Small wineries, oil presses and distillers still bottle by hand, slowly and with uneven levels.
We want to sell them a semi-automatic, four-head benchtop vacuum bottle filler.

1. One operator fills four bottles at a time with wine, edible oil or spirits. Aim for 400 wine bottles of 0.75 litre an hour.
2. It takes bottles 190 to 300 mm tall, up to 110 mm across and up to 3 kg full, with neck bores of 18 to 20 mm. Changing to another bottle height needs no tools.
3. The fill level can be set for each head, from 40 to 60 mm below the lip. Nothing flows at a head without a bottle.
4. Liquid comes from an open tank on the floor, up to 1.3 m below the heads, through the customer's suction hose of 16 mm bore.
5. Overflow is caught where the operator can see it. There is room for 4 litres, and none may reach the vacuum source, even if the operator forgets it.
6. Everything that touches the product is food-safe and lasts in all three liquids. The liquid path opens for brushing with ordinary hand tools.
7. At rest the machine fits a bench space of 800 x 500 mm, hose and cord apart. It weighs no more than 25 kg, so that two people can carry it.
8. It runs from an earthed 240 V, 50 Hz, 10 A outlet to AS/NZS 3112. Benches are wet, so spills must stay away from the electrics.
9. The bottle-height setting holds 300 N pressing down. Each filling head survives an accidental push of 150 N downward.
10. We expect to sell 300 a year. This is a middle-priced product: cost matters, but it must look and last like catering equipment.

---

**What the brief turns into**

At 400 bottles an hour over four heads, each head has a 36 s cycle. The operator needs about 9 s of it to change the bottle, which leaves 27 s to fill 0.75 litre, or 28 cm³/s. Lifting wine 1.3 m takes 0.13 bar. The vacuum source moves only air: 400 x 0.75 l is 5 l/min.

The heads have to follow 110 mm of bottle height and 20 mm of fill level. Each must press on its bottle hard enough to seal the neck and open a valve.

**The nozzle gives way, not the bottle**

Each bottle could stand on a sprung pad under a fixed nozzle. At a level 60 mm down, the nozzle's tip reaches 68 mm into the neck. The pad would have to sink that far, on guides that raise the deck by as much.

Instead the pads are plain NBR discs, 124 mm across at 150 mm pitch, on a deck 27 mm high. Each nozzle hangs in a forked arm that lifts 35°, and it swings in the fork. The operator tilts the bottle on to the nozzle and stands it on the pad.

**One column for bottle height**

Arms alone can't cover the range. They work best between 10° and 25° of lift, where a 102 mm arm rises 102 x (sin 12° + sin 3°) = 27 mm. Covering 110 mm that way takes an arm of over 400 mm. So all four arms sit on one crossbar that slides 150 mm.

Two columns would have to be released and levelled together, and one is strong enough. At 25° of arm lift the four heads push up with 4 x 67 = 268 N, 108 mm in front of the column's axis, which is 29 N m. In the slotted 30 x 30 x 3 slider that gives about 15 MPa, and 304 yields at about 205. At full height 88 mm of slider stays in the column.

Two M8 star knobs press the slider into a corner. At 2 N m each pushes with 2 / (0.2 x 0.008) = 1250 N. With friction of 0.15 on the far walls alone, the pair holds 375 N. A crossbar carried by hand alone could slip and drop on to fingers. With arms, nozzles and a full suction hose it weighs about 5.3 kg, or 52 N, so a gas spring of 60 N in the column carries it. Once released it tends to rise, and one hand guides it.

**Arms that outpush the valve**

The open valve spring pushes back with 35 N, and I allow 4 N for the sliding O-ring: 39 N in all. The arm's tension spring is 16 mm across with 2.5 mm wire. At 10° of lift it pulls 80 N on a 51 mm lever, which is 41 N at the nozzle; the head's weight adds about 2 N. At 25° the total is 67 N. The margin at 10° is thin and hangs on my guess of 4 N, so the operator sets the crossbar to lift the arms visibly. Both forces have to be measured before release, and a stronger arm spring fitted if a valve doesn't open fully.

Each arm is two joggled strips of 304, 20 x 2, screwed back to back. A 150 N push, with the spring's pull, puts 13.5 N m into them at the lower stop. Their section modulus of 267 mm³ makes that 51 MPa in plain bending, a quarter of the yield. The joggles also twist the strips, which is still to be calculated. The stop is the head of the flat bar that also anchors the spring. The upper stop is a spring pin behind the pivot.

**A nozzle that sets its own level**

Liquid runs down between a 9 mm stem bore and a 6 mm air tube. Air leaves through ports near the tip, and the level stops rising when liquid covers them. A sleeve closes both paths on two O-rings with 45° seats. Rings sliding across ports would be simpler to turn, but each would cross an edge 100 times an hour. Here no ring rubs over an edge in use.

The bottle lifts the sleeve until it meets a collar on the stem, so the collar's height sets the level. Over necks of 18 to 20 mm that gives 38 to 64 mm below the lip. A rubber ring squeezed by a fluted nut holds the collar.

The narrowest liquid passage, the 8.5 mm throat round the tube, has 28 mm². At 28 cm³/s wine passes at 1 m/s.

**Catching the overflow**

A clear vessel stands on the deck: a borosilicate glass tube, 180 x 5, between PP flanges held by four tie rods. At 0.85 bar the tube's hoop stress is 0.085 x 87.5 / 5 = 1.5 MPa. A polycarbonate tube, 190 x 3, stands round the glass as a guard, inside the rods. A float shuts the pump's port with a silicone disc once liquid stands about 204 mm deep. That is 4.6 litres, less 0.1 for the float. A vent screw releases the lid, which the vacuum holds down with nearly 2 kN.

**Vacuum on a wet bench**

I buy an oil-free diaphragm pump of 35 l/min and 0.85 bar. It displaces seven times the bottled volume and starts against vacuum. Its motor is rated at 0.42 N m at 2750 rpm, or 121 W. On four rubber buffers it swings at 21 Hz while it runs at 46 Hz, so about a quarter of the shaking force reaches the deck.

Air passes a guard filter and a block with gauge and bleed valve. The damp exhaust leaves through a silencer under the deck. A sealed two-pole rocker, a 2 A fuse and separate earth studs complete the circuit. Two rails and two strips form a kerb, 17 mm high, round the pump's feet inside the hood.

Knobs, handles, feet, grilles, gas spring, locking pin, drain tap, fittings and hoses are bought too, and the vessel's glass and guard come cut to length. An eye screw and a blanking cap go loose with the machine.

**Made 300 at a time**

Deck, hood, rails and arms are laser cut from 304 and, except for the flat deck, folded, which needs no dedicated press tools. Column, slider and crossbar are sawn tube, welded and polished. Metal in the liquid's path is 316, and most of the nozzles' metal parts are turned, 1200 of each a year. The vessel's flanges are turned from PP, because injection moulds that size don't pay at 300. Only the neck cones and the float's disc get moulds, since soft silicone can't be turned to a clean sealing face.

**Hoses, assembly and cleaning**

A pipe welded along the crossbar feeds four liquid hoses of 10 mm bore. Four air hoses of 6 mm arch back to the lid; their length has to be set with the crossbar at its highest.

The deck is welded first, then takes pump, hood and column. Each head is built on its pivot block and screwed to the crossbar from below. The gas spring goes into the column, and the crossbar is pressed down over it until the stop screw can hold it. The locking pin and the knobs follow, and vessel and hoses come last.

For cleaning, the tip and air tube unscrew together with a screwdriver and the sleeve slides off. A plug opens the pipe's end, and the float lifts out with the lid.

**Against the brief**

1. Output: to be tested. Wine has the flow area. Olive oil at 80 mPa s loses about 0.33 bar in the stem at the same rate, so it will fill more slowly.
2. Bottles: the sizes are met, and knobs and pin need no tools, but the push at 10° is open. With 10° to 25° of arm lift, heights of 172 to 329 mm work at every level asked for. The cone covers the necks, and the pads are wider than the bottles. With four full bottles and a full vessel the machine weighs about 39 kg, and each of its four feet is rated for 36 kg.
3. Level: met by geometry, 38 to 64 mm. The collar's grip when oily is to be tested. The valve is shut without a bottle.
4. Suction: met. The lift takes 0.13 of 0.85 bar, and the 17 mm pipe takes the 16 mm hose.
5. Overflow: 4.5 litres, met. The float's sealing is to be tested.
6. Food safety and cleaning: access is met, but spirits are missed. Strong alcohol can craze acrylic, and a crazed tube could collapse under vacuum, so the vessel's tube is borosilicate glass with a clear guard. Whether the guard holds the pieces of a breaking tube is to be tested. Oil swells EPDM, so pads and collar rings are food-grade NBR, like the O-ring on the stem. All three are still to be soak-tested in spirits. Food safety in wine and oil isn't shown: the liquid hoses, and the air hoses that carry the overflow, still need a food-grade material, and the rubber and plastic parts need food-contact certificates and a soak in each liquid. The pump isn't rated for flammable vapour, so spirits also need a safety assessment. Alcohol vapour could ignite, so pump and electrics must be rated for it and the exhaust piped away; their size, mass and cost have to be worked out.
7. Space and mass: met as drawn, 700 x 430 mm and about 22 kg, of which the glass tube and its guard are 2.2 kg. With the vapour-rated pump and electrics, the room under the hood and the 25 kg limit are still open.
8. Supply: met. The motor takes 0.9 A, and 3 A as it starts, from the 10 A outlet. Spill protection is to be tested. The front rail has one screw hole and the rear rail two: a second one in front, unused behind the column, would let water in 6.8 mm above the deck.
9. Loads: survival of the 150 N push isn't shown until the arms' twist is known. With the spring's pull it also levers the arm's pivot up and forward with about 850 N, so the pivot block's two M4 screws in the crossbar's 1.5 mm wall are to be worked out and then tested. If the wall yields, it needs a backing plate. The 300 N on the height setting is met. At an oily 0.1 the knobs alone would hold 2 x 1250 x 0.1 = 250 N, too little, so a spring-loaded pin locks the slider by a row of slots. The pin is 4 mm thick and carries the load 2.5 mm from its guide: 300 x 2.5 / 6.28 = 119 MPa, against the same 205. The slots are 6 mm apart, as 20 mm of level leaves under 7 of the arms' 27 mm.
10. Volume: the processes suit it. Price: not costed, and release waits for it. Polished 304 gives the look; how long the machine lasts needs an endurance test, to a life still to be asked of the buyer.

Two more weak spots remain. The pipe has only 1 mm of wall outside its plug thread, and 0.4 mm at the very mouth, so it needs a thicker end piece with a smaller thread. The arm spring's hooks see 16 x 167 x 13.5 / (π x 2.5³) = 735 MPa at the upper stop, before allowing for curvature, so they need a fatigue test.

**Not yet for spirits**

The model that follows doesn't yet have the exhaust pipe or the vapour-rated pump and electrics. All of them hold up its release.

design.py (build123d, millimetres) builds the pieces and their assembly, and ends with product, the parts list, where each made piece names the folder of its shop programs. Its other words: bodies: what moves as one, the first standing still; joins: how the copies of a body hold; joints: a tree, each at 0 in the pose drawn; stops: copies that meet at the end of a range; springs: their two ends; cables: drawn only; order: each copy with the way it comes from, and how far; show: about six seconds of the product at work; carries: the load of its use; yearly: how many are made in a year; spec: the ratings, loads, sizes and flows of such a product; drives: what moves each axis; tools: tool points with their payload. Part 1 of 3:

FILE: design.py
"""Four-head benchtop vacuum bottle filler. x runs along the crossbar, y rearward from the pad centres, z up from the bench."""

import math

from build123d import *


# Base
DECK_Z = 27  # top face, above the bench
DECK_W, DECK_L, DECK_T, DECK_R = 600, 430, 2, 8
DECK_Y = 152  # its middle
RIM_H, RIM_T = 10, 4
HEADS, PITCH = 4, 150
HEAD_X = [PITCH * (i - (HEADS - 1) / 2) for i in range(HEADS)]
PAD_D, PAD_T, PAD_HOLE = 124, 3, 7.5
BAR_SIZE, BAR_Y, BAR_TAP = 20, 79, 12
HANDLE_X, HANDLE_Y, HANDLE_HOLES = 288, 160, 94
HANDLE_L, HANDLE_W, HANDLE_H = 116, 22, 34
DRIP_HOLES, DRIP_D = [(-157, 110), (-54, 110)], 4
FEET = [(x, y) for x in (-245, 245) for y in (-35, 335)]
FOOT_D, FOOT_H, FOOT_SEAT = 38, 25, 7
STIFFENER_W, STIFFENER_H, STIFFENER_L = 34, 10, DECK_L - 2 * RIM_T - 1  # channels under the column
ANGLE_T, ANGLE_R = 1.5, 1.5  # sheet and inside radius of stiffeners and hood rails
RAIL_L, RAIL_FOOT, RAIL_H, RAIL_SCREW_Z = 270, 15, 17, 9.5  # two angles and two strips make a closed kerb inside the hood
KERB_DRAIN_AT, KERB_DRAIN_D = (215, 165), 8
CLEAR = {4: 4.5, 5: 5.5, 6: 6.6}  # clearance holes by thread
CLINCH = {4: (5.4, 7.9), 5: (6.4, 8.7)}  # clinch nuts by thread: shank, body
G18, G18_PITCH, G18_DEPTH = 9.73, 0.907, 9.5  # pipe thread G1/8, ISO 228, and the depth of its ports
PORT_SEAL, REGULATOR_SEAL = (14, 10, 1), (16, 12.2, 1.5)  # flat rings to DIN 7603 under the parallel threads
STATIC_BORE, STATIC_CORD, STATIC_SET = 13, 1.5, 1.2  # O-rings of the manifold's plug and the lid's spigots, and their height as fitted
PITCHES = {4: 0.7, 5: 0.8, 6: 1, 8: 1.25, 10: 1.5, 12: 1, 15: 1, 20: 1, G18: G18_PITCH}

# Column, slider and crossbar
COLUMN_Y, COLUMN_SIZE, COLUMN_WALL, COLUMN_R, COLUMN_TOP = 108, 35, 2, 3, 270
SOLE_W, SOLE_L, SOLE_T, SOLE_SCREW_X = 76, 36, 5, 29
COLUMN_Z = DECK_Z + SOLE_T
KNOB_Z, KNOB_D, KNOB_H, KNOB_STUD = 246, 40, 23, 16
LIFT = 150  # travel of the crossbar
LIFT_STOP_Z, LIFT_SLOT_W = 200, 10  # stop screw in the column's back
WELD_NUT_HOLE = 10.5  # takes the centring collar of a weld nut DIN 929 M8
SLIDER_SIZE, SLIDER_WALL, SLIDER_R = 30, 3, 4.5  # thick walls, which the knobs don't dent
LOCK_PITCH, LOCK_PIN_D, LOCK_SLOT, LOCK_STROKE = 6, 4, (6, 4.3), 5  # the slots are wide enough for the slider's play in the column
LOCK_THREAD, LOCK_HEX, LOCK_GRIP_D, LOCK_GRIP_L = 8, 6, 14, 12
GAS_ROD_D, GAS_ROD_OUT, GAS_BODY_D, GAS_HEAD_D, GAS_HEAD_T = 6, 15, 15, 22, 5  # gas spring that carries the crossbar
COLUMN_DRAIN = 9  # behind the column's axis, clear of the gas spring's rod
CROSSBAR_Z, CROSSBAR_L, CROSSBAR_D, CROSSBAR_H, CROSSBAR_WALL, CROSSBAR_R = 273, 487, 30, 20, 1.5, 2
CROSSBAR_TOP, CROSSBAR_FRONT = CROSSBAR_Z + CROSSBAR_H, COLUMN_Y - CROSSBAR_D / 2
SLIDER_L = CROSSBAR_Z - COLUMN_Z  # at its lowest it stands on the column's sole
END_CAP_T, KEY_HOLE = 1.5, 7.5

# Pivot blocks and manifold
BLOCK_W, BLOCK_H = 24, 33
PIVOT_Y, PIVOT_Z, PIVOT_D, PIVOT_SET_SCREW = 100, 317, 8, 5
BLOCK_SCREW_X, BLOCK_SCREW_Y, BLOCK_TAP = 6, 99.5, 9  # screws from inside the crossbar
MANIFOLD_D, MANIFOLD_WALL, MANIFOLD_FROM, MANIFOLD_TO, MANIFOLD_Y = 17, 1.5, -400, 126, 112.5
MANIFOLD_Z = CROSSBAR_TOP + MANIFOLD_D / 2
MANIFOLD_PLUG_T, MANIFOLD_PLUG_IN, MANIFOLD_THREAD, MANIFOLD_TAP, MANIFOLD_GLAND = 3, 8.2, 15, 9.7, 3.4  # it unscrews, to brush the tube through
MANIFOLD_PLUG_D, MANIFOLD_PLUG_GROOVE = 16.7, 2.2  # its head turns clear of the crossbar
MANIFOLD_MOUTH, MANIFOLD_MOUTH_ANGLE = 16.2, 20  # the cone that leads the plug's O-ring in
SLOT_W, SLOT_DEPTH = 1.5, 1.5  # driver slots in that plug and in the nozzles' tips
BRANCH_X = [x - 114 for x in HEAD_X]
BRANCH_TILT, BRANCH_NECK_D, BRANCH_D = 10, 14, 21
BRANCH_NECK, BRANCH_FLARE, BRANCH_END = 14, 17.5, 40  # from the manifold's axis
TAIL_D, TAIL_L, TAIL_BORE = 10.6, 20, 7  # tails for hose of 10 bore
RIB_W, RIB_DEPTH, RIB_PITCH = 1.5, 0.4, 4  # grooves that grip the hoses
SUPPLY_D, SUPPLY_END, SUPPLY_L = 27, -367, 65  # the suction hose is drawn cut short

# Arms: lengths run from the pivot toward the nozzle
# The crossbar is set so that a standing bottle lifts its arm by 10 to 25 degrees; the arm's spring then holds the valve wide open.
ARM_L, ARM_SLOPE, ARM_LIFT = 102, 22, 35
CHEEK_W, CHEEK_T, CHEEK_R, FORK_HALF = 20, 2, 2, 13
JOG_IN, JOG_OUT = 20, 60  # where the two joggles of 45 degrees begin
CHEEK_EYE, ARM_SCREW, SPRING_POST = 11.3, 41.5, 51.5
POST_D, POST_HEX_L, POST_L, POST_SHANK, POST_GROOVE_D, POST_GROOVE_W = 6.8, 5, 14, 11, 4, 3  # holds the spring's hook clear of the cheek
LIFT_PIN_D, LIFT_PIN_L, LIFT_PIN_BACK, HORN_L, HORN_EDGE = 4, 30, 14, 17, 3.5  # upper stop behind the pivot
LIFT_PIN_WALL, LIFT_PIN_TAPER, LIFT_PIN_SLOT = 0.8, 0.75, 0.5  # a spring pin to ISO 8752 in a drilled hole, with its slot downward
BUSH_D, BUSH_BORE, BUSH_FLANGE_D, BUSH_FLANGE, BUSH_L = 11, 8.1, 16, 0.9, 3.1
HANGER_W, HANGER_T, HANGER_R, HANGER_HEAD_W, HANGER_Z, HANGER_TAB, HANGER_EYE = 16, 4, 4, 30, 184, 22, 6
HANGER_EYE_Y = CROSSBAR_FRONT - HANGER_TAB + 7
ARM_SPRING_D, ARM_SPRING_WIRE, ARM_SPRING_COILS, ARM_SPRING_FREE, ARM_SPRING_X = 16, 2.5, 35, 107, 12.5  # 45 to 167 N, which is 41 N at the nozzle at 10 degrees of lift
SWING_BACK, SWING_OUT = 35, 45

# Nozzles: heights run from the barrel's axis
BARREL_D, BARREL_L, TRUNNION_D, TRUNNION_END, BARREL_WASHER_T = 20, 22.4, 11, 17, 1.5
BARREL_TIP = FORK_HALF + CHEEK_T + TAIL_L
BARREL_SOCKET, BARREL_SEAT = 12.1, 5  # sockets for stem and air spigot, and their floor
STEM_D, STEM_BORE, STEM_END, STEM_LEAD, STEM_MOUTH = 12, 9, -101, 1.5, 9.6  # it ends inside the sleeve
AIR_BOSS_TOP, AIR_TAIL_D, AIR_TAIL_TOP, AIR_BORE = 20, 7, 32, 3
AIR_TUBE_D, AIR_TUBE_TOP, AIR_TUBE_END, AIR_NOSE_D, AIR_NOSE_L = 6, 15, -143, 5, 2  # it unscrews with the tip, for cleaning
AIR_THREAD_L, AIR_PITCH, AIR_TAP, AIR_SEAL = 11.5, 0.75, 9.5, (5.2, 3.2, 1)
SLEEVE_D, SLEEVE_END, SLEEVE_HEAD_D, SLEEVE_TOP, SLEEVE_FLANGE_D, SPRING_SEAT = 15, -158, 15.6, -72, 20, -96
SLEEVE_BORE, SLEEVE_STEP, THROAT_D, SKIRT_BORE, CONE_GROOVE_D = 12.3, -146.5, 8.5, 10.6, 14
SLEEVE_BUSH_D, SLEEVE_BUSH_L, SEAL_CORD, SEAL_GLAND_D, SEAL_GLAND_L = 14, 20, 1, 13.65, 1.4  # only the bush and one O-ring touch the stem
SLEEVE_BUSH_PRESS = 0.06  # the bush's bore closes by as much when it is pressed in
STEM_FIT = STEM_D - SLEEVE_BUSH_PRESS
SEAT_CORD, SEAT_SQUEEZE, SEAT_STRETCH = 1.5, 0.25, 0.3
LIQUID_SEAT_BORE, LIQUID_SEAT_Z, AIR_SEAT_BORE, AIR_SEAT_Z = 7, -149.75, 9, SLEEVE_END + SEAT_CORD / 2  # the two O-rings on the tip
TIP_LIP_D, TIP_SPREADER_D, TIP_WAIST_D, TIP_COLLAR_D, TIP_D, TIP_END = 8, 9.6, 6.5, 10, 12, -161
AIR_PORT_D, AIR_PORT_Z, TIP_WAIST_L = 2.5, -153.5, 4  # the ports lie under the spreader, out of the liquid's way
COLLAR_D, COLLAR_TOP, COLLAR_END, COLLAR_BOSS_D, COLLAR_BOSS_TOP = 26, -39, -58, 17, -37
COLLAR_BORE, COLLAR_FLOOR, SPRING_POCKET, COLLAR_BAND, COLLAR_NUT_END = 12.2, -56, 20.5, -52.5, -52
COLLAR_THREAD, COLLAR_NECK_D, COLLAR_RELIEF, COLLAR_THREAD_TOP, COLLAR_NOSE, COLLAR_TAP, COLLAR_CEILING = 20, 18.5, 2, -44, -42, 9, -41
COLLAR_RING_D, COLLAR_RING_BORE, COLLAR_RING_L, COLLAR_RING_SQUEEZE = 15.5, 11.5, 7, 0.8  # the nut squeezes this rubber ring on to the stem
FLUTES, FLUTE_D, FLUTE_DEPTH, NUT_FLUTE_L = 12, 5, 0.6, 7
STROKE, LEVEL_UP = COLLAR_FLOOR - SLEEVE_TOP, -BARREL_D / 2 - COLLAR_BOSS_TOP
CUP_D, CUP_TOP, CUP_FLOOR, CUP_WAIST, CUP_NECK_D, CUP_END, CUP_BORE = 27, -87, -97.5, -99, 18.5, -116, 15.2
CONE_WASHER_T, CONE_D, CONE_TIP_D, CONE_END = 2, 24, 15.5, -138
CONE_TOP, CONE_BORE = CUP_END - CONE_WASHER_T, CONE_GROOVE_D - 0.5
VALVE_SPRING_D, VALVE_SPRING_WIRE, VALVE_SPRING_COILS, VALVE_SPRING_FREE = 19, 1.3, 11, 110  # 18 N at the least, 35 N at the most; the sleeve's head guides it

# Vessel: heights run from the deck
VESSEL_X, VESSEL_Y, FLANGE_D, FLANGE_R = -170, 243, 216, 3
VESSEL_BASE_H, VESSEL_FLOOR, VESSEL_SEAT, VESSEL_BORE = 25, 12, 18, 166
RING_Z, RING_TOP, RING_SEAT, LID_RECESS = 286, 313, 293, 1
JAR_D, JAR_WALL, JAR_SEAT_D = 180, 5, 183  # the seats take glass tube up to 1.5 over or under
GASKET_D, GASKET_BORE, GASKET_T, SQUEEZE = 182, 168, 2, 0.4  # 40 Shore A
JAR_Z = VESSEL_SEAT + GASKET_T - SQUEEZE
JAR_L = RING_SEAT - GASKET_T + SQUEEZE - JAR_Z
GUARD_D, GUARD_WALL, GUARD_L = 190, 3, RING_Z - VESSEL_BASE_H - 1  # between the jar and the tie rods
TIE_R, TIE_D, TIE_Z, TIE_TOP, TIE_THREAD = 99, 5, 11, 319, 16
TIE_ANGLES = (45, 135, 225, 315)
NOTCH_W, NOTCH_H, LOCATOR_R = 10, 6, 107
DRAIN_ANGLE, DRAIN_Z, DRAIN_BORE = -57, 10, 6
DRAIN_FLAT, DRAIN_TAP, DRAIN_DEPTH = 0.6, 24, 31.5  # a flat for the nipple's seal
NIPPLE_IN, NIPPLE_HEX, NIPPLE_OUT, TAP_GAP = 22, 4, 7.5, 1  # a long nipple carries the tap
LID_D, LID_TOP, LID_PLUG_D, LID_END = 179, 324, 165, 287
LID_Z = RING_TOP - LID_RECESS + GASKET_T - SQUEEZE  # the lid is drawn as the vacuum pulls it on to its gasket
LID_GROOVE_D, LID_GROOVE_FLOOR, LID_GRIP_D, LID_POCKET_D, LID_POCKET_FLOOR, LID_EDGE = 110, 311, 72, 49, 307, 2
SPIGOT_R, HEAD_PORT_ANGLES, PUMP_PORT_ANGLE, VENT_R, VENT_ANGLE = 69, (172, 232, 292, 352), 86, 72, 72
SPIGOT_ANGLES = (*HEAD_PORT_ANGLES, PUMP_PORT_ANGLE)
SPIGOT_FOOT_D, SPIGOT_FOOT_H, SPIGOT_D, SPIGOT_H, SPIGOT_THREAD, SPIGOT_THREAD_L, SPIGOT_BORE = 20, 6, 7.5, 25, 10, 22.5, 4.5
SPIGOT_GROOVE_W = 2  # for the O-ring under each spigot
DUCT_D, DUCT_Z, DUCT_PLUG_L, VALVE_PORT_D, VALVE_PORT_R = 7, 294, 6, 4, 6.5  # from the float valve to the pump port
DIP_D, DIP_WALL, DIP_L, DIP_IN = 10, 1.5, 75, 8
FLOAT_D, FLOAT_H = 104, 24
FLOAT_WALL, FLOAT_HUB_D, FLOAT_BORE, FLOAT_REBATE_D = 3, 16, 7.9, 101
FLOAT_STEM_D, FLOAT_STEM_BORE, FLOAT_STEM_Z, FLOAT_STEM_TOP = 8, 4.4, 5, 78
FLOAT_CAP_D, FLOAT_CAP_T, FLOAT_CAP_HUB_D, FLOAT_CAP_SOCKET = 20, 3, 12, 6
GUIDE_D, GUIDE_IN, GUIDE_END, GUIDE_THREAD, GUIDE_HEAD_D, GUIDE_HEAD_T = 4, 11.5, 15, 12, 6, 1.5  # the float's guide rod, screwed tight into the end of the lid's thread
GUIDE_L = LID_END + GUIDE_IN - GUIDE_END
FLOAT_RISE = LID_END - VESSEL_FLOOR - FLOAT_STEM_TOP - FLOAT_CAP_T

# Pump housing: x from its middle, y from its front, z from the deck
HOOD_X, HOOD_Y, HOOD_W, HOOD_D, HOOD_H, HOOD_FRONT, HOOD_SLOPE = 102, 130, 306, 214, 166, 105, 30
HOOD_FACET = 9  # cuts the corner between the front and the sloping panel
HOOD_T, HOOD_R, HOOD_GAP, SIDE_FLANGE = 1, 1.5, 2, 13
HOOD_SCREW_X, RIVET_X, RIVET_HOLE = 89, 146, 3.3
RIVETS_FRONT, RIVETS_SLOPE, RIVETS_BACK = (48,), (24, 101), (48, 130)
GRILLE_CUT, GRILLE_SIZE, GRILLE_T, GRILLE_IN = 92, 105, 5, 10  # the left one feeds the pump's fan, and the right one lets the air out
PANEL_X, REGULATOR_AT, GAUGE_AT = 100, 26, 93  # on the sloping panel, from where it would meet the front
GAUGE_D, GAUGE_CASE_D, GAUGE_CASE_L = 42, 38, 28
SWITCH_AT, SWITCH_CUT = (105, 57), (22.2, 30.2)
INLET_AT = (-107, 183)
GLAND_AT, GLAND_HOLE, FUSE_AT, FUSE_HOLE, HOOD_EARTH_AT = (123, 140), 16.2, (123, 100), 12.2, (100, 60)  # on the back
DECK_EARTHS, EXHAUST_AT = [(220, y) for y in (310, 285, 262)], (186, 179)  # on the deck
GAUGE_BLOCK_W, GAUGE_BLOCK_H, GAUGE_BLOCK_NOSE, GAUGE_BLOCK_END = 20, 46, 12, 88
GAUGE_SEAT = GAUGE_CASE_L - STATIC_SET - HOOD_T - REGULATOR_SEAL[2]  # the bezel squeezes an O-ring on to the panel
GALLERY_D, GALLERY_Z, GALLERY_SIDE_PORT, REGULATOR_THREAD, REGULATOR_TAP = 8, 37, 15, 12, 16

# Pump: z runs along the shaft from its left feet, y to the front, x upward
PUMP_X, PUMP_Y, PUMP_H, BUFFER_H, BUFFER_D = 0, 258, 56, 20, 15  # on these buffers it swings at 21 Hz, and it runs at 46
MOTOR_D, MOTOR_FROM, MOTOR_TO, COWL_END, SHAFT_D = 110, -8, 91, -38, 12
CASE_SIZE, CASE_L, PUMP_HEAD_D, PUMP_HEAD_Y, PUMP_PORT_Z = 90, 50, 64, 70, 18
PUMP_HEAD_Z = MOTOR_TO + CASE_L / 2
PUMP_FEET, PUMP_FOOT_T, PUMP_FOOT_TAP = [(y, z) for y in (-45, 45) for z in (0, PUMP_HEAD_Z)], 14, 12
PUMP_BOX, PUMP_BOX_Y, PUMP_BOX_Z, PUMP_GLAND_AT = 64, -78, 48, (0, -60, 92)

LEAD = 0.3  # lead-in of bores and shaft ends
UP, DOWN = (Align.CENTER, Align.CENTER, Align.MIN), (Align.CENTER, Align.CENTER, Align.MAX)


def sin(angle):
    return math.sin(math.radians(angle))


def cos(angle):
    return math.cos(math.radians(angle))


def tan(angle):
    return math.tan(math.radians(angle))


def around(radius, angle, z=0):
    return Vector(radius * cos(angle), radius * sin(angle), z)


def facing(at, normal, x_dir=None):
    """A place whose z axis stands out of a face."""
    return Location(Plane(origin=at, x_dir=x_dir, z_dir=normal))


def half_section(*corners):
    """Half of a round piece's section: corners (diameter, z), or (diameter, z, radius) where they are rounded."""
    with BuildSketch(Plane.XZ) as section:
        Polygon(*[(c[0] / 2, c[1]) for c in corners], align=None)
        for d, z, radius in [c for c in corners if len(c) == 3]:
            fillet(section.vertices().sort_by_distance((d / 2, z, 0))[0], radius)
    return section.sketch


def folded_section(plane, corners, thickness, radius):
    """The section of bent sheet, from the corners of its middle line and its inside radius."""
    with BuildSketch(plane) as section:
        with BuildLine():
            FilletPolyline(*corners, radius=radius + thickness / 2)
        trace(line_width=thickness)
    return section.sketch


def drilled(d, depth):
    """The room of a drilled hole with its point, down from the origin."""
    with BuildPart() as hole:
        revolve(half_section((0, 2), (d, 2), (d, -depth), (0, -depth - d / 2 / tan(59))), Axis.Z)
    return hole.part


def core_size(d, pitch=None):
    """The tap drill."""
    return round((d - (pitch or PITCHES[d])) * 20) / 20


def tapped(d, depth, core_depth=None, pitch=None):
    """The room of a tapped blind hole, down from the origin."""
    with BuildPart() as hole:
        add(drilled(core_size(d, pitch), core_depth or depth + 3 * (pitch or PITCHES[d])))
        with Locations((0, 0, 2)):
            Cylinder(d / 2, depth + 2, align=DOWN)
    return hole.part


def rib_grooves(tip, count):
    """Where the grooves of a hose tail begin, counted down from its tip."""
    return [tip - RIB_PITCH * (k + 1) - RIB_W / 2 for k in range(count)]


def groove(root_d, z, width):
    """The section of a groove round a shaft, from z upward."""
    return half_section((root_d, z), (root_d + 8, z), (root_d + 8, z + width), (root_d, z + width))


def circles(builder, d):
    return builder.edges().filter_by(GeomType.CIRCLE).filter_by(lambda edge: math.isclose(2 * edge.radius, d))


def ring(outside, bore, height):
    with BuildPart() as piece:
        with BuildSketch():
            Circle(outside / 2)
            Circle(bore / 2, mode=Mode.SUBTRACT)
        extrude(amount=height)
    return piece.part


def box_section(w, h, wall, radius, plane=Plane.XY):
    with BuildSketch(plane) as section:
        RectangleRounded(w, h, radius)
        RectangleRounded(w - 2 * wall, h - 2 * wall, radius - wall, mode=Mode.SUBTRACT)
    return section.sketch


# ---- Base

HANDLE_SCREWS = [(side * HANDLE_X, HANDLE_Y + end * HANDLE_HOLES / 2) for side in (-1, 1) for end in (-1, 1)]
LOCATORS = [(VESSEL_X, VESSEL_Y + end * LOCATOR_R) for end in (-1, 1)]
BUFFERS = [(PUMP_X + z, PUMP_Y - y) for y, z in PUMP_FEET]


def make_deck():
    with BuildPart() as deck:
        with BuildSketch():
            with Locations((0, DECK_Y)):
                RectangleRounded(DECK_W, DECK_L, DECK_R)
            for d, places in (
                (CLINCH[5][0], [(x, 0) for x in HEAD_X]),
                (CLEAR[5], [(x, BAR_Y) for x in HEAD_X] + LOCATORS),
                (CLEAR[6], HANDLE_SCREWS + [(side * SOLE_SCREW_X, COLUMN_Y) for side in (-1, 1)]),
                (DRIP_D, DRIP_HOLES + [(0, COLUMN_Y + COLUMN_DRAIN)]),  # the last one drains the column
                (CLEAR[4], BUFFERS),
                (PORT_SEAL[1], [EXHAUST_AT]),
                (KERB_DRAIN_D, [KERB_DRAIN_AT]),
            ):
                with Locations(*places):
                    Circle(d / 2, mode=Mode.SUBTRACT)
        extrude(amount=DECK_T)
    return deck.part


def make_rim_half():
    x, y = (DECK_W - RIM_T) / 2, (DECK_L - RIM_T) / 2
    with BuildPart() as rim:
        extrude(folded_section(Plane.XY, [(-x, 0), (-x, -y), (x, -y), (x, 0)], RIM_T, DECK_R - RIM_T), amount=RIM_H, dir=(0, 0, 1))
    return rim.part


STIFFENER_SECTION = [(side * (STIFFENER_W - ANGLE_T) / 2, z) for side, z in ((-1, STIFFENER_H), (-1, ANGLE_T / 2), (1, ANGLE_T / 2), (1, STIFFENER_H))]
RAIL_SECTION = [(RAIL_FOOT, ANGLE_T / 2), (ANGLE_T / 2, ANGLE_T / 2), (ANGLE_T / 2, RAIL_H)]


def make_stiffener():
    """A channel with its web on z = 0 and its legs upward; it hangs the other way up."""
    with BuildPart() as channel:
        extrude(folded_section(Plane.XZ, STIFFENER_SECTION, ANGLE_T, ANGLE_R), amount=STIFFENER_L / 2, both=True)
        with Locations((0, COLUMN_Y - DECK_Y, ANGLE_T)):
            Hole(CLEAR[6] / 2, ANGLE_T)
    return channel.part


def make_hood_rail(*sides):
    """With a screw hole on each of these sides."""
    with BuildPart() as rail:
        extrude(folded_section(Plane.YZ, RAIL_SECTION, ANGLE_T, ANGLE_R), amount=RAIL_L / 2, both=True)
        with Locations(*[facing((side * HOOD_SCREW_X, 0, RAIL_SCREW_Z), (0, -1, 0)) for side in sides]):
            Hole(CLINCH[4][0] / 2, ANGLE_T)
    return rail.part


def make_kerb_strip():
    with BuildPart() as strip:
        Box(HOOD_D - 2 * HOOD_T, RAIL_H, ANGLE_T, align=UP)
    return strip.part


def make_pad():
    return ring(PAD_D, PAD_HOLE, PAD_T)


def make_stop_bar():
    with BuildPart() as bar:
        Box(DECK_W, BAR_SIZE, BAR_SIZE, align=UP)
        with Locations(*[facing((x, 0, 0), (0, 0, -1)) for x in HEAD_X]):
            add(tapped(5, BAR_TAP), mode=Mode.SUBTRACT)
    return bar.part


# ---- Column and crossbar

# Weld nuts, as the side that they face and their height: two for the knobs, one for the stop screw, one for the locking pin.
COLUMN_NUTS = [((0, -1, 0), KNOB_Z), ((1, 0, 0), KNOB_Z), ((0, 1, 0), LIFT_STOP_Z), ((-1, 0, 0), KNOB_Z)]


def make_column_sole():
    with BuildPart() as sole:
        with BuildSketch():
            RectangleRounded(SOLE_W, SOLE_L, COLUMN_R)
            with GridLocations(SOLE_SCREW_X, 1, 3, 1):  # two screws, and between them a socket for the gas spring's rod
                Circle(CLEAR[6] / 2, mode=Mode.SUBTRACT)
            with Locations((0, COLUMN_DRAIN)):
                Circle(DRIP_D / 2, mode=Mode.SUBTRACT)
        extrude(amount=SOLE_T)
    return sole.part


def make_column():
    with BuildPart() as column:
        extrude(box_section(COLUMN_SIZE, COLUMN_SIZE, COLUMN_WALL, COLUMN_R), amount=COLUMN_TOP - COLUMN_Z)
        with Locations(*[facing(Vector(side) * COLUMN_SIZE / 2 + (0, 0, z - COLUMN_Z), side) for side, z in COLUMN_NUTS]):
            Hole(WELD_NUT_HOLE / 2, COLUMN_WALL + 1)
    return column.part


LIFT_SLOT_L = LIFT + 10  # the M8 stop screw meets its lower end, and stays 2 clear of the upper one
LIFT_SLOT_Z = LIFT_STOP_Z - 8 / 2 - LIFT + LIFT_SLOT_L / 2 - COLUMN_Z


def lift_slot():
    with BuildSketch(Plane.XZ.offset(-SLIDER_SIZE / 2)) as slot:
        with Locations((0, LIFT_SLOT_Z)):
            SlotOverall(LIFT_SLOT_L, LIFT_SLOT_W, rotation=90)
    return slot.sketch


def make_slider():
    with BuildPart() as slider:
        extrude(box_section(SLIDER_SIZE, SLIDER_SIZE, SLIDER_WALL, SLIDER_R), amount=SLIDER_L)
        extrude(lift_slot(), amount=SLIDER_WALL + 1, mode=Mode.SUBTRACT)
        with BuildSketch(Plane.YZ.offset(-SLIDER_SIZE / 2)):  # for the locking pin, one slot at each step of the lift
            with Locations(*[(0, KNOB_Z - COLUMN_Z - LOCK_PITCH * k) for k in range(LIFT // LOCK_PITCH + 1)]):
                SlotOverall(*LOCK_SLOT)
        extrude(amount=SLIDER_WALL + 1, mode=Mode.SUBTRACT)
    return slider.part


BLOCK_SCREWS = [(x + side * BLOCK_SCREW_X, BLOCK_SCREW_Y - COLUMN_Y) for x in HEAD_X for side in (-1, 1)]


def make_crossbar():
    with BuildPart() as bar:
        extrude(box_section(CROSSBAR_D, CROSSBAR_H, CROSSBAR_WALL, CROSSBAR_R, Plane.YZ), amount=CROSSBAR_L / 2, both=True)
        with Locations(*[(x, y, CROSSBAR_H / 2) for x, y in BLOCK_SCREWS]):
            Hole(CLEAR[4] / 2, CROSSBAR_WALL + 1)
        with Locations(*[facing((x, y, -CROSSBAR_H / 2), (0, 0, -1)) for x, y in BLOCK_SCREWS]):
            Hole(KEY_HOLE / 2, CROSSBAR_WALL + 1)  # the screws go in through these
    return bar.part


def make_end_cap():
    with BuildPart() as cap:
        with BuildSketch():
            RectangleRounded(CROSSBAR_D, CROSSBAR_H, CROSSBAR_R)
        extrude(amount=END_CAP_T)
    return cap.part


# The hanger's head is the arm's lower stop: the cheeks' lower edges lie on its front edge.
HANGER_TOP = PIVOT_Z - (PIVOT_Y - CROSSBAR_FRONT + HANGER_T) * tan(ARM_SLOPE) - CHEEK_W / 2 / cos(ARM_SLOPE) - HANGER_Z
HANGER_NECK = CROSSBAR_TOP - HANGER_Z
HANGER_SECTION = [(-HANGER_T / 2, HANGER_TOP), (-HANGER_T / 2, HANGER_T / 2), (-HANGER_TAB, HANGER_T / 2)]


def hanger_outline(length):
    """The hanger's strip, reaching this far down from the top of its head."""
    with BuildSketch() as outline:
        Rectangle(HANGER_HEAD_W, HANGER_TOP - HANGER_NECK, align=(Align.CENTER, Align.MAX))
        Rectangle(HANGER_W, length, align=(Align.CENTER, Align.MAX))
    return outline.sketch


def make_spring_hanger():
    """Its back lies on y = 0, and the underside of its tab on z = 0."""
    with BuildPart() as hanger:
        extrude(folded_section(Plane.YZ, HANGER_SECTION, HANGER_T, HANGER_R), amount=HANGER_HEAD_W / 2, both=True)
        extrude(Plane.XZ * Pos(0, HANGER_TOP) * hanger_outline(HANGER_TOP), amount=HANGER_TAB, mode=Mode.INTERSECT)
        with Locations((0, HANGER_EYE_Y - CROSSBAR_FRONT, HANGER_T)):
            Hole(HANGER_EYE / 2, HANGER_T)
    return hanger.part


def on_arm(along, across, slope=ARM_SLOPE):
    """A point of the arm as y and z from its pivot."""
    return -along * cos(slope) - across * sin(slope), -along * sin(slope) + across * cos(slope)


LIFT_PIN = on_arm(-LIFT_PIN_BACK, HORN_EDGE - LIFT_PIN_D / 2, ARM_SLOPE - ARM_LIFT)
SADDLE_W, PIVOT_SEAT = MANIFOLD_D + 0.6, PIVOT_D + 0.05


def block_saddle():
    """Room for the manifold, which is welded along the crossbar"""
    with BuildSketch(Plane.YZ) as saddle:
        with Locations((MANIFOLD_Y - PIVOT_Y, CROSSBAR_TOP - PIVOT_Z)):
            SlotOverall(MANIFOLD_D + SADDLE_W, SADDLE_W, rotation=90)
    return saddle.sketch


def make_pivot_block():
    """Its origin is the middle of the pivot."""
    front, foot = CROSSBAR_FRONT - PIVOT_Y, CROSSBAR_TOP - PIVOT_Z
    with BuildPart() as block:
        with BuildSketch(Plane.YZ):
            with Locations((front, foot)):
                Rectangle(CROSSBAR_D, BLOCK_H, align=(Align.MIN, Align.MIN))
            Circle(PIVOT_SEAT / 2, mode=Mode.SUBTRACT)
            with Locations(LIFT_PIN):
                Circle(LIFT_PIN_D / 2, mode=Mode.SUBTRACT)
        extrude(amount=BLOCK_W / 2, both=True)
        chamfer(circles(block, PIVOT_SEAT), LEAD)
        extrude(block_saddle(), amount=BLOCK_W, both=True, mode=Mode.SUBTRACT)
        with Locations(*[facing((side * BLOCK_SCREW_X, BLOCK_SCREW_Y - PIVOT_Y, foot), (0, 0, -1)) for side in (-1, 1)]):
            add(tapped(4, BLOCK_TAP), mode=Mode.SUBTRACT)
        with Locations(facing((0, front, 0), (0, -1, 0))):
            Hole(PIVOT_SET_SCREW / 2, -front)  # M5 set screw on the pivot bolt
    return block.part


# ---- Manifold

BRANCH_WAY = Vector(0, -cos(BRANCH_TILT), sin(BRANCH_TILT))
MANIFOLD_GLAND_D = STATIC_BORE + 2 * STATIC_SET
MANIFOLD_MOUTH_L = (MANIFOLD_MOUTH - MANIFOLD_GLAND_D) / 2 / tan(MANIFOLD_MOUTH_ANGLE)


def make_manifold():
    """Along x, with its branch holes toward +z."""
    with BuildPart() as tube:
        with BuildSketch(Plane.YZ.offset(MANIFOLD_FROM)):
            Circle(MANIFOLD_D / 2)
            Circle(MANIFOLD_D / 2 - MANIFOLD_WALL, mode=Mode.SUBTRACT)
        extrude(amount=MANIFOLD_TO - MANIFOLD_FROM)
        with Locations(*[(x, 0, 0) for x in BRANCH_X]):
            Cylinder(TAIL_BORE / 2, MANIFOLD_D, align=UP, mode=Mode.SUBTRACT)
        with Locations(facing((MANIFOLD_TO, 0, 0), (1, 0, 0))):
            CounterBoreHole(MANIFOLD_THREAD / 2, MANIFOLD_GLAND_D / 2, MANIFOLD_GLAND, MANIFOLD_TAP)
            Cone(MANIFOLD_GLAND_D / 2, MANIFOLD_MOUTH / 2, MANIFOLD_MOUTH_L, align=DOWN, mode=Mode.SUBTRACT)
    return tube.part


def make_manifold_plug():
    """Its O-ring lies in the thread's relief."""
    with BuildPart() as plug:
        revolve(half_section((0, -MANIFOLD_PLUG_IN), (MANIFOLD_THREAD - 1.4, -MANIFOLD_PLUG_IN), (MANIFOLD_THREAD, 0.7 - MANIFOLD_PLUG_IN), (MANIFOLD_THREAD, 0),
                             (MANIFOLD_PLUG_D, 0), (MANIFOLD_PLUG_D, MANIFOLD_PLUG_T), (0, MANIFOLD_PLUG_T)), Axis.Z)
        revolve(groove(STATIC_BORE, -MANIFOLD_GLAND, MANIFOLD_PLUG_GROOVE), Axis.Z, mode=Mode.SUBTRACT)
        with Locations((0, 0, MANIFOLD_PLUG_T)):
            Box(2 * MANIFOLD_D, SLOT_W, SLOT_DEPTH, align=DOWN, mode=Mode.SUBTRACT)
    return plug.part


def make_branch():
    """Its neck is coped to the manifold, which runs along x."""
    tip = BRANCH_END + TAIL_L
    with BuildPart() as branch:
        revolve(half_section((TAIL_BORE, 0), (BRANCH_NECK_D, 0), (BRANCH_NECK_D, BRANCH_NECK), (BRANCH_D, BRANCH_FLARE), (BRANCH_D, BRANCH_END - 0.5),
                             (BRANCH_D - 1, BRANCH_END), (TAIL_D, BRANCH_END), (TAIL_D, tip - 2), (TAIL_D - 1.4, tip), (TAIL_BORE, tip)), Axis.Z)
        for z in rib_grooves(tip, 4):
            revolve(groove(TAIL_D - 2 * RIB_DEPTH, z, RIB_W), Axis.Z, mode=Mode.SUBTRACT)
        Cylinder(MANIFOLD_D / 2, BRANCH_D, rotation=(0, 90, 0), mode=Mode.SUBTRACT)
    return branch.part


# ---- Arms: x from the pivot to the nozzle, y upward across the strip, z to the left


def cheek_outline(length, screws):
    """A cheek seen from the side, with its eyes this far apart. The horn at the back comes down on the lift pin."""
    with BuildSketch() as outline:
        with Locations((length / 2, 0)):
            SlotCenterToCenter(length, CHEEK_W)
        with Locations((0, HORN_EDGE)):
            Rectangle(HORN_L, CHEEK_W / 2 - HORN_EDGE, align=(Align.MAX, Align.MIN))
        fillet(outline.vertices().filter_by_position(Axis.X, -HORN_L, -CHEEK_W / 4), CHEEK_R)
        with Locations((0, 0), (length, 0)):
            Circle(CHEEK_EYE / 2, mode=Mode.SUBTRACT)
        with Locations(*[(x, 0) for x in screws]):
            Circle(2.1, mode=Mode.SUBTRACT)  # close on M4, so that the screws line the two cheeks up
    return outline.sketch


CHEEK_SECTION = [(x, z + CHEEK_T / 2) for x, z in ((-CHEEK_W, FORK_HALF), (JOG_IN, FORK_HALF), (JOG_IN + FORK_HALF, 0), (JOG_OUT, 0),
                                                   (JOG_OUT + FORK_HALF, FORK_HALF), (ARM_L + CHEEK_W, FORK_HALF))]


def make_left_cheek():
    with BuildPart() as cheek:
        extrude(folded_section(Plane.XZ, CHEEK_SECTION, CHEEK_T, CHEEK_R), amount=CHEEK_W, both=True)
        extrude(cheek_outline(ARM_L, (ARM_SCREW, SPRING_POST)), amount=2 * FORK_HALF, both=True, mode=Mode.INTERSECT)
    return cheek.part


def make_right_cheek():
    with BuildPart() as cheek:
        add(make_left_cheek())
        mirror(about=Plane.XY, mode=Mode.REPLACE)
    return cheek.part


def make_pivot_bush():
    with BuildPart() as bush:
        revolve(half_section((BUSH_BORE, 0), (BUSH_FLANGE_D, 0), (BUSH_FLANGE_D, BUSH_FLANGE), (BUSH_D, BUSH_FLANGE), (BUSH_D, BUSH_L - LEAD),
                             (BUSH_D - 2 * LEAD, BUSH_L), (BUSH_BORE, BUSH_L)), Axis.Z)
    return bush.part


POST_GROOVE_Z = ARM_SPRING_X - CHEEK_T - POST_GROOVE_W / 2


def make_spring_post():
    """Its hexagon stands on the cheek, and its M4 shank passes through both."""
    with BuildPart() as post:
        with BuildSketch():
            RegularPolygon(FLATS[4] / 2, 6, major_radius=False)
        extrude(amount=POST_HEX_L)
        revolve(half_section(*shank(4, POST_SHANK), (POST_D, 0), (POST_D, POST_L - 0.5), (POST_D - 1, POST_L), (0, POST_L)), Axis.Z)
        revolve(groove(POST_GROOVE_D, POST_GROOVE_Z, POST_GROOVE_W), Axis.Z, mode=Mode.SUBTRACT)
    return post.part


def arm_spring_ends(x, side):
    """Where its hooks bear: under the hanger's tab, and in the groove of the arm's post."""
    y, z = on_arm(SPRING_POST, 0)
    return Vector(x, HANGER_EYE_Y - HANGER_EYE / 2 - 1, HANGER_Z), Vector(x + side * ARM_SPRING_X, PIVOT_Y + y, PIVOT_Z + z + POST_GROOVE_D / 2)


ARM_SPRING_L = (arm_spring_ends(0, 1)[1] - arm_spring_ends(0, 1)[0]).length


def make_arm_spring():
    return ring(ARM_SPRING_D, ARM_SPRING_D - 2 * ARM_SPRING_WIRE, ARM_SPRING_L)


# ---- Nozzles


def make_barrel():
    """Along z, with the hose tail at +z; stem and air spigot enter along x."""
    half, tip = BARREL_L / 2, BARREL_TIP
    with BuildPart() as barrel:
        revolve(half_section((0, -TRUNNION_END), (TRUNNION_D - 1, -TRUNNION_END), (TRUNNION_D, 0.5 - TRUNNION_END), (TRUNNION_D, -half), (BARREL_D, -half),
                             (BARREL_D, half), (TRUNNION_D, half), (TRUNNION_D, TRUNNION_END - 1), (TAIL_D, TRUNNION_END), (TAIL_D, tip - 2),
                             (TAIL_D - 1.4, tip), (0, tip)), Axis.Z)
        for z in rib_grooves(tip, 4):
            revolve(groove(TAIL_D - 2 * RIB_DEPTH, z, RIB_W), Axis.Z, mode=Mode.SUBTRACT)
        with Locations((0, 0, tip)):
            add(drilled(TAIL_BORE, tip), mode=Mode.SUBTRACT)
        with Locations(*[facing((side * BARREL_D / 2, 0, 0), (side, 0, 0)) for side in (-1, 1)]):
            CounterBoreHole(STEM_BORE / 2, BARREL_SOCKET / 2, BARREL_D / 2 - BARREL_SEAT, BARREL_D / 2)
    return barrel.part


def make_barrel_washer():
    return ring(BARREL_D, CHEEK_EYE, BARREL_WASHER_T)


AIR_SOCKET, AIR_SOCKET_TOP = core_size(AIR_TUBE_D, AIR_PITCH), AIR_TUBE_TOP + AIR_SEAL[2]


def make_air_spigot():
    """Tapped M6 x 0.75 for the air tube, whose nose presses a PTFE washer on to the socket's floor."""
    boss, tap_top = STEM_D, BARREL_SEAT + AIR_TAP
    with BuildPart() as spigot:
        revolve(half_section((AIR_TUBE_D, BARREL_SEAT), (boss - 2 * LEAD, BARREL_SEAT), (boss, BARREL_SEAT + LEAD), (boss, AIR_BOSS_TOP - 0.5), (boss - 1, AIR_BOSS_TOP),
                             (AIR_TAIL_D, AIR_BOSS_TOP), (AIR_TAIL_D, AIR_TAIL_TOP - 1.5), (AIR_TAIL_D - 1, AIR_TAIL_TOP), (AIR_BORE, AIR_TAIL_TOP),
                             (AIR_BORE, AIR_SOCKET_TOP), (AIR_SOCKET, AIR_SOCKET_TOP), (AIR_SOCKET, tap_top), (AIR_TUBE_D, tap_top)), Axis.Z)
        for z in rib_grooves(AIR_TAIL_TOP, 2):
            revolve(groove(AIR_TAIL_D - 2 * RIB_DEPTH, z, RIB_W), Axis.Z, mode=Mode.SUBTRACT)
    return spigot.part


def make_air_tube():
    nose = AIR_TUBE_TOP - AIR_NOSE_L
    with BuildPart() as tube:
        revolve(half_section((AIR_BORE, AIR_TUBE_TOP), (AIR_NOSE_D, AIR_TUBE_TOP), (AIR_NOSE_D, nose), (AIR_TUBE_D, nose - 0.5), (AIR_TUBE_D, AIR_TUBE_END),
                             (AIR_BORE, AIR_TUBE_END)), Axis.Z)
    return tube.part


def make_stem():
    """Turned all over outside; its lower end leads the sleeve's O-ring on at 15 degrees."""
    with BuildPart() as stem:
        revolve(half_section((STEM_BORE, -BARREL_SEAT), (STEM_FIT - 2 * LEAD, -BARREL_SEAT), (STEM_FIT, -BARREL_SEAT - LEAD), (STEM_FIT, STEM_END + STEM_LEAD),
                             (STEM_FIT - 2 * STEM_LEAD * tan(15), STEM_END), (STEM_MOUTH, STEM_END), (STEM_BORE, STEM_END + (STEM_MOUTH - STEM_BORE) / 2 / tan(30))), Axis.Z)
    return stem.part


SEATS = [(LIQUID_SEAT_BORE, LIQUID_SEAT_Z), (AIR_SEAT_BORE, AIR_SEAT_Z)]
TIP_WAIST_Z = AIR_PORT_Z - TIP_WAIST_L / 2
TIP_BORE_L = AIR_TUBE_END - TIP_WAIST_Z


def make_tip():
    """Butt welded to the air tube. Its upper O-ring and the shoulder under it throw the liquid on to the bottle's wall, all round."""
    lip, spreader = LIQUID_SEAT_Z + SEAT_CORD / 2 + 0.5, LIQUID_SEAT_Z - SEAT_CORD / 2
    with BuildPart() as tip:
        revolve(half_section((0, TIP_END), (TIP_D - 2, TIP_END), (TIP_D, TIP_END + 1), (TIP_D, SLEEVE_END), (TIP_COLLAR_D, SLEEVE_END), (TIP_COLLAR_D, TIP_WAIST_Z),
                             (TIP_SPREADER_D, TIP_WAIST_Z), (TIP_SPREADER_D, spreader), (TIP_LIP_D, spreader), (TIP_LIP_D, lip), (AIR_TUBE_D, lip + 2),
                             (AIR_TUBE_D, AIR_TUBE_END), (0, AIR_TUBE_END)), Axis.Z)
        for bore, z in SEATS:
            revolve(groove(bore + SEAT_STRETCH, z - SEAT_CORD / 2, SEAT_CORD), Axis.Z, mode=Mode.SUBTRACT)
        revolve(groove(TIP_WAIST_D, TIP_WAIST_Z, TIP_WAIST_L), Axis.Z, mode=Mode.SUBTRACT)
        with Locations((0, 0, AIR_TUBE_END)):
            add(drilled(AIR_BORE, TIP_BORE_L), mode=Mode.SUBTRACT)
        with Locations(facing((0, 0, AIR_PORT_Z), (0, 1, 0))):
            Cylinder(AIR_PORT_D / 2, 2 * TIP_D, mode=Mode.SUBTRACT)
        with Locations((0, 0, TIP_END)):
            Box(SLOT_W, 2 * TIP_D, SLOT_DEPTH, align=UP, mode=Mode.SUBTRACT)
    return tip.part


def seat(bore, z, *diameters):
    """Corners of the cone of 45 degrees that squeezes an O-ring of the tip."""
    apex = z + (bore + SEAT_CORD) / 2 + round((SEAT_CORD / 2 - SEAT_SQUEEZE) / sin(45), 1)
    return [(d, apex - d / 2) for d in diameters]


SEAL_GLAND_TOP = SLEEVE_TOP - SLEEVE_BUSH_L
SEAL_GLAND_END = SEAL_GLAND_TOP - SEAL_GLAND_L


def make_sleeve():
    (skirt_end,), throat_top = seat(*SEATS[1], SKIRT_BORE), SLEEVE_STEP - (SLEEVE_BORE - THROAT_D) / 2 / tan(70)
    mouth = SKIRT_BORE + 2 * (skirt_end[1] - SLEEVE_END)
    with BuildPart() as sleeve:
        revolve(half_section((SLEEVE_D, SLEEVE_END), (SLEEVE_D, CUP_FLOOR), (SLEEVE_FLANGE_D, CUP_FLOOR), (SLEEVE_FLANGE_D, SPRING_SEAT), (SLEEVE_HEAD_D, SPRING_SEAT),
                             (SLEEVE_HEAD_D, SLEEVE_TOP), (SLEEVE_BUSH_D + 2 * LEAD, SLEEVE_TOP), (SLEEVE_BUSH_D, SLEEVE_TOP - LEAD), (SLEEVE_BUSH_D, SEAL_GLAND_TOP),
                             (SEAL_GLAND_D, SEAL_GLAND_TOP), (SEAL_GLAND_D, SEAL_GLAND_END), (SLEEVE_BORE, SEAL_GLAND_END), (SLEEVE_BORE, SLEEVE_STEP),
                             (THROAT_D, throat_top), *seat(*SEATS[0], THROAT_D, SKIRT_BORE), skirt_end, (mouth, SLEEVE_END)), Axis.Z)
        revolve(groove(CONE_GROOVE_D, CONE_END, CONE_TOP - CONE_END), Axis.Z, mode=Mode.SUBTRACT)
    return sleeve.part


def flute_places(d, z=0):
    return [around((d + FLUTE_D) / 2 - FLUTE_DEPTH, 360 * (k + 0.5) / FLUTES, z) for k in range(FLUTES)]


COLLAR_RING_Z = COLLAR_CEILING + COLLAR_RING_SQUEEZE - COLLAR_RING_L


def make_collar():
    """Seats the valve spring and ends the sleeve's stroke. Its thread M20 x 1 takes the nut that locks it on the stem."""
    with BuildPart() as collar:
        revolve(half_section((COLLAR_BORE, COLLAR_RING_Z), (COLLAR_RING_D, COLLAR_RING_Z), (COLLAR_RING_D, COLLAR_NOSE), (COLLAR_NECK_D, COLLAR_NOSE),
                             (COLLAR_NECK_D, COLLAR_THREAD_TOP + (COLLAR_THREAD - COLLAR_NECK_D) / 2), (COLLAR_THREAD, COLLAR_THREAD_TOP), (COLLAR_THREAD, COLLAR_BAND),
                             (COLLAR_D, COLLAR_BAND), (COLLAR_D, COLLAR_END + 0.5), (COLLAR_D - 1, COLLAR_END), (SPRING_POCKET, COLLAR_END), (SPRING_POCKET, COLLAR_FLOOR),
                             (COLLAR_BORE, COLLAR_FLOOR)), Axis.Z)
        revolve(groove(COLLAR_NECK_D, COLLAR_BAND, COLLAR_RELIEF), Axis.Z, mode=Mode.SUBTRACT)
        with Locations(*flute_places(COLLAR_D, COLLAR_END)):
            Cylinder(FLUTE_D / 2, COLLAR_BAND - COLLAR_END, align=UP, mode=Mode.SUBTRACT)
    return collar.part


def make_collar_nut():
    core, tap_top = core_size(COLLAR_THREAD), COLLAR_NUT_END + COLLAR_TAP
    with BuildPart() as nut:
        revolve(half_section((COLLAR_BORE, COLLAR_BOSS_TOP), (COLLAR_BOSS_D, COLLAR_BOSS_TOP), (COLLAR_BOSS_D, COLLAR_TOP), (COLLAR_D, COLLAR_TOP, 3), (COLLAR_D, COLLAR_NUT_END),
                             (COLLAR_THREAD, COLLAR_NUT_END), (COLLAR_THREAD, tap_top), (core, tap_top), (core, COLLAR_CEILING), (COLLAR_BORE, COLLAR_CEILING)), Axis.Z)
        with Locations(*flute_places(COLLAR_D, COLLAR_NUT_END)):
            Cylinder(FLUTE_D / 2, NUT_FLUTE_L, align=UP, mode=Mode.SUBTRACT)
    return nut.part


def make_collar_ring():
    return ring(COLLAR_RING_D, COLLAR_RING_BORE, COLLAR_RING_L)


def make_cup():
    """Passes the bottle's push from the cone's washer to the sleeve's flange."""
    with BuildPart() as cup:
        revolve(half_section((SPRING_POCKET, CUP_TOP), (CUP_D - 1, CUP_TOP), (CUP_D, CUP_TOP - 0.5), (CUP_D, CUP_WAIST), (CUP_NECK_D, CUP_WAIST - 2),
                             (CUP_NECK_D, CUP_END), (CUP_BORE, CUP_END), (CUP_BORE, CUP_FLOOR), (SPRING_POCKET, CUP_FLOOR)), Axis.Z)
        with Locations(*flute_places(CUP_D, CUP_END)):
            Cylinder(FLUTE_D / 2, CUP_TOP - CUP_END, align=UP, mode=Mode.SUBTRACT)
    return cup.part


def make_cone_washer():
    return ring(CUP_D, CUP_BORE, CONE_WASHER_T)


def make_cone():
    """Seals on the bottle's lip. It is stretched into the sleeve's groove, and keeps washer and cup on."""
    with BuildPart() as cone:
        revolve(half_section((CONE_D, CONE_TOP), (CONE_TIP_D, CONE_END), (CONE_BORE, CONE_END), (CONE_BORE, CONE_TOP)), Axis.Z)
    return cone.part


def make_valve_spring():
    return ring(VALVE_SPRING_D, VALVE_SPRING_D - 2 * VALVE_SPRING_WIRE, COLLAR_FLOOR - SPRING_SEAT)


# ---- Overflow vessel


def make_vessel_base():
    with BuildPart() as base:
        revolve(half_section((0, 0), (FLANGE_D - 2, 0), (FLANGE_D, 1), (FLANGE_D, VESSEL_BASE_H, FLANGE_R), (JAR_SEAT_D + 1, VESSEL_BASE_H), (JAR_SEAT_D, VESSEL_BASE_H - 0.5),
                             (JAR_SEAT_D, VESSEL_SEAT), (VESSEL_BORE, VESSEL_SEAT), (VESSEL_BORE, VESSEL_FLOOR), (0, VESSEL_FLOOR)), Axis.Z)
        with Locations(*[around(TIE_R, angle, VESSEL_BASE_H) for angle in TIE_ANGLES]):
            add(tapped(TIE_D, TIE_THREAD), mode=Mode.SUBTRACT)
        with Locations(*[(0, end * LOCATOR_R) for end in (-1, 1)]):
            Cylinder(NOTCH_W / 2, NOTCH_H, align=UP, mode=Mode.SUBTRACT)  # over the two locating screws
        with Locations(facing(around(FLANGE_D / 2 - DRAIN_FLAT, DRAIN_ANGLE, DRAIN_Z), around(1, DRAIN_ANGLE), (0, 0, 1))):
            Box(2 * VESSEL_BASE_H, 2 * VESSEL_BASE_H, 2 * DRAIN_FLAT, align=UP, mode=Mode.SUBTRACT)
            add(tapped(G18, DRAIN_TAP, DRAIN_DEPTH), mode=Mode.SUBTRACT)
    return base.part

def make_vessel_ring():
    with BuildPart() as flange:
        revolve(half_section((JAR_SEAT_D + 1, RING_Z), (FLANGE_D, RING_Z, FLANGE_R), (FLANGE_D, RING_TOP, FLANGE_R), (JAR_SEAT_D, RING_TOP), (JAR_SEAT_D, RING_TOP - LID_RECESS),
                             (VESSEL_BORE, RING_TOP - LID_RECESS), (VESSEL_BORE, RING_SEAT), (JAR_SEAT_D, RING_SEAT), (JAR_SEAT_D, RING_Z + 0.5)), Axis.Z)
        with Locations(*[around(TIE_R, angle, RING_TOP) for angle in TIE_ANGLES]):
            Hole(CLEAR[TIE_D] / 2)
    return flange.part


def make_jar():
    return ring(JAR_D, JAR_D - 2 * JAR_WALL, JAR_L)


def make_jar_guard():
    return ring(GUARD_D, GUARD_D - 2 * GUARD_WALL, GUARD_L)


def make_gasket():
    return ring(GASKET_D, GASKET_BORE, GASKET_T)


def make_tie_rod():
    with BuildPart() as rod:
        Cylinder(TIE_D / 2, TIE_TOP - TIE_Z, align=UP)
        chamfer(rod.edges().filter_by(GeomType.CIRCLE), 0.5)
    return rod.part


def make_guide_rod():
    """Its head lifts the float out with the lid."""
    with BuildPart() as rod:
        Cylinder(GUIDE_D / 2, GUIDE_L, align=UP)
        Cylinder(GUIDE_HEAD_D / 2, GUIDE_HEAD_T, align=UP)
    return rod.part


DUCT_L, DIP_SOCKET = LID_PLUG_D / 2 - VALVE_PORT_R + 1, DIP_D + 0.1
VENT_TAP, SPIGOT_TAP, GUIDE_TAP = 13, SPIGOT_THREAD_L + 2.5, GUIDE_IN
SPIGOT_GROOVE_R = (STATIC_BORE + STATIC_CORD) / 2


def make_lid():
    with BuildPart() as lid:
        revolve(half_section((0, LID_END), (LID_PLUG_D - 2, LID_END), (LID_PLUG_D, LID_END + 1), (LID_PLUG_D, LID_Z), (LID_D, LID_Z), (LID_D, LID_TOP, LID_EDGE),
                             (LID_GROOVE_D, LID_TOP, LID_EDGE), (LID_GROOVE_D, LID_GROOVE_FLOOR), (LID_GRIP_D, LID_GROOVE_FLOOR), (LID_GRIP_D, LID_TOP, LID_EDGE),
                             (LID_POCKET_D, LID_TOP, LID_EDGE), (LID_POCKET_D, LID_POCKET_FLOOR), (0, LID_POCKET_FLOOR)), Axis.Z)
        with Locations(*[around(SPIGOT_R, angle, LID_TOP) for angle in SPIGOT_ANGLES]):
            add(tapped(SPIGOT_THREAD, SPIGOT_TAP, LID_TOP - DUCT_Z), mode=Mode.SUBTRACT)
        with BuildSketch(Plane.XY.offset(LID_TOP)):
            with Locations(*[around(SPIGOT_R, angle) for angle in SPIGOT_ANGLES]):
                Circle(SPIGOT_GROOVE_R + SPIGOT_GROOVE_W / 2)
                Circle(SPIGOT_GROOVE_R - SPIGOT_GROOVE_W / 2, mode=Mode.SUBTRACT)
        extrude(amount=-STATIC_SET, mode=Mode.SUBTRACT)
        with Locations(*[around(SPIGOT_R, angle, LID_END) for angle in HEAD_PORT_ANGLES]):
            Cylinder(DIP_SOCKET / 2, DIP_IN, align=UP, mode=Mode.SUBTRACT)  # the dip tubes are welded in
        with Locations(around(VENT_R, VENT_ANGLE, LID_TOP)):
            add(tapped(5, VENT_TAP, LID_TOP - LID_END), mode=Mode.SUBTRACT)  # its screw breaks the vacuum before the lid is lifted
        with Locations(facing(around(LID_PLUG_D / 2, PUMP_PORT_ANGLE, DUCT_Z), around(1, PUMP_PORT_ANGLE))):
            add(drilled(DUCT_D, DUCT_L), mode=Mode.SUBTRACT)  # the duct; a plug is welded into its mouth
        with Locations(facing(around(VALVE_PORT_R, PUMP_PORT_ANGLE, LID_END), (0, 0, -1))):
            add(drilled(VALVE_PORT_D, DUCT_Z - LID_END), mode=Mode.SUBTRACT)
        with Locations(facing((0, 0, LID_END), (0, 0, -1))):
            add(tapped(GUIDE_D, GUIDE_TAP), mode=Mode.SUBTRACT)
    return lid.part


def make_duct_plug():
    with BuildPart() as plug:
        Cylinder(DUCT_D / 2, DUCT_PLUG_L, align=DOWN)
    return plug.part


SPIGOT_RELIEF_D, SPIGOT_RELIEF = 7.8, 2.5


def make_lid_spigot():
    with BuildPart() as spigot:
        revolve(half_section((SPIGOT_BORE, -SPIGOT_THREAD_L), (SPIGOT_THREAD - 2, -SPIGOT_THREAD_L), (SPIGOT_THREAD, 1 - SPIGOT_THREAD_L), (SPIGOT_THREAD, 0),
                             (SPIGOT_FOOT_D, 0), (SPIGOT_FOOT_D, SPIGOT_FOOT_H, 2), (SPIGOT_D, SPIGOT_FOOT_H), (SPIGOT_D, SPIGOT_H - 1.5), (SPIGOT_D - 1, SPIGOT_H),
                             (SPIGOT_BORE, SPIGOT_H)), Axis.Z)
        revolve(groove(SPIGOT_RELIEF_D, -SPIGOT_RELIEF, SPIGOT_RELIEF), Axis.Z, mode=Mode.SUBTRACT)
        for z in rib_grooves(SPIGOT_H, 3):
            revolve(groove(SPIGOT_D - 2 * RIB_DEPTH, z, RIB_W), Axis.Z, mode=Mode.SUBTRACT)
    return spigot.part


def make_dip_tube():
    return ring(DIP_D, DIP_D - 2 * DIP_WALL, DIP_L)


def make_float_shell():
    """Open below, with a rebate that locates its floor."""
    inner, roof = FLOAT_D - 2 * FLOAT_WALL, FLOAT_H - FLOAT_WALL
    with BuildPart() as shell:
        revolve(half_section((FLOAT_BORE, FLOAT_WALL), (FLOAT_HUB_D, FLOAT_WALL), (FLOAT_HUB_D, roof), (inner, roof), (inner, FLOAT_WALL), (FLOAT_REBATE_D, FLOAT_WALL),
                             (FLOAT_REBATE_D, 0), (FLOAT_D, 0), (FLOAT_D, FLOAT_H, FLOAT_WALL), (FLOAT_BORE, FLOAT_H)), Axis.Z)
    return shell.part


def make_float_floor():
    return ring(FLOAT_REBATE_D - 0.4, FLOAT_STEM_D + 0.5, FLOAT_WALL)


def make_float_stem():
    """Knurled where it is pressed into the float."""
    return ring(FLOAT_STEM_D, FLOAT_STEM_BORE, FLOAT_STEM_TOP - FLOAT_STEM_Z)


FLOAT_CAP_INSIDE = [(FLOAT_STEM_D - 0.6, -FLOAT_CAP_SOCKET), (FLOAT_STEM_D - 0.6, 0), (GUIDE_D + 0.6, 0), (GUIDE_D + 0.6, FLOAT_CAP_T)]
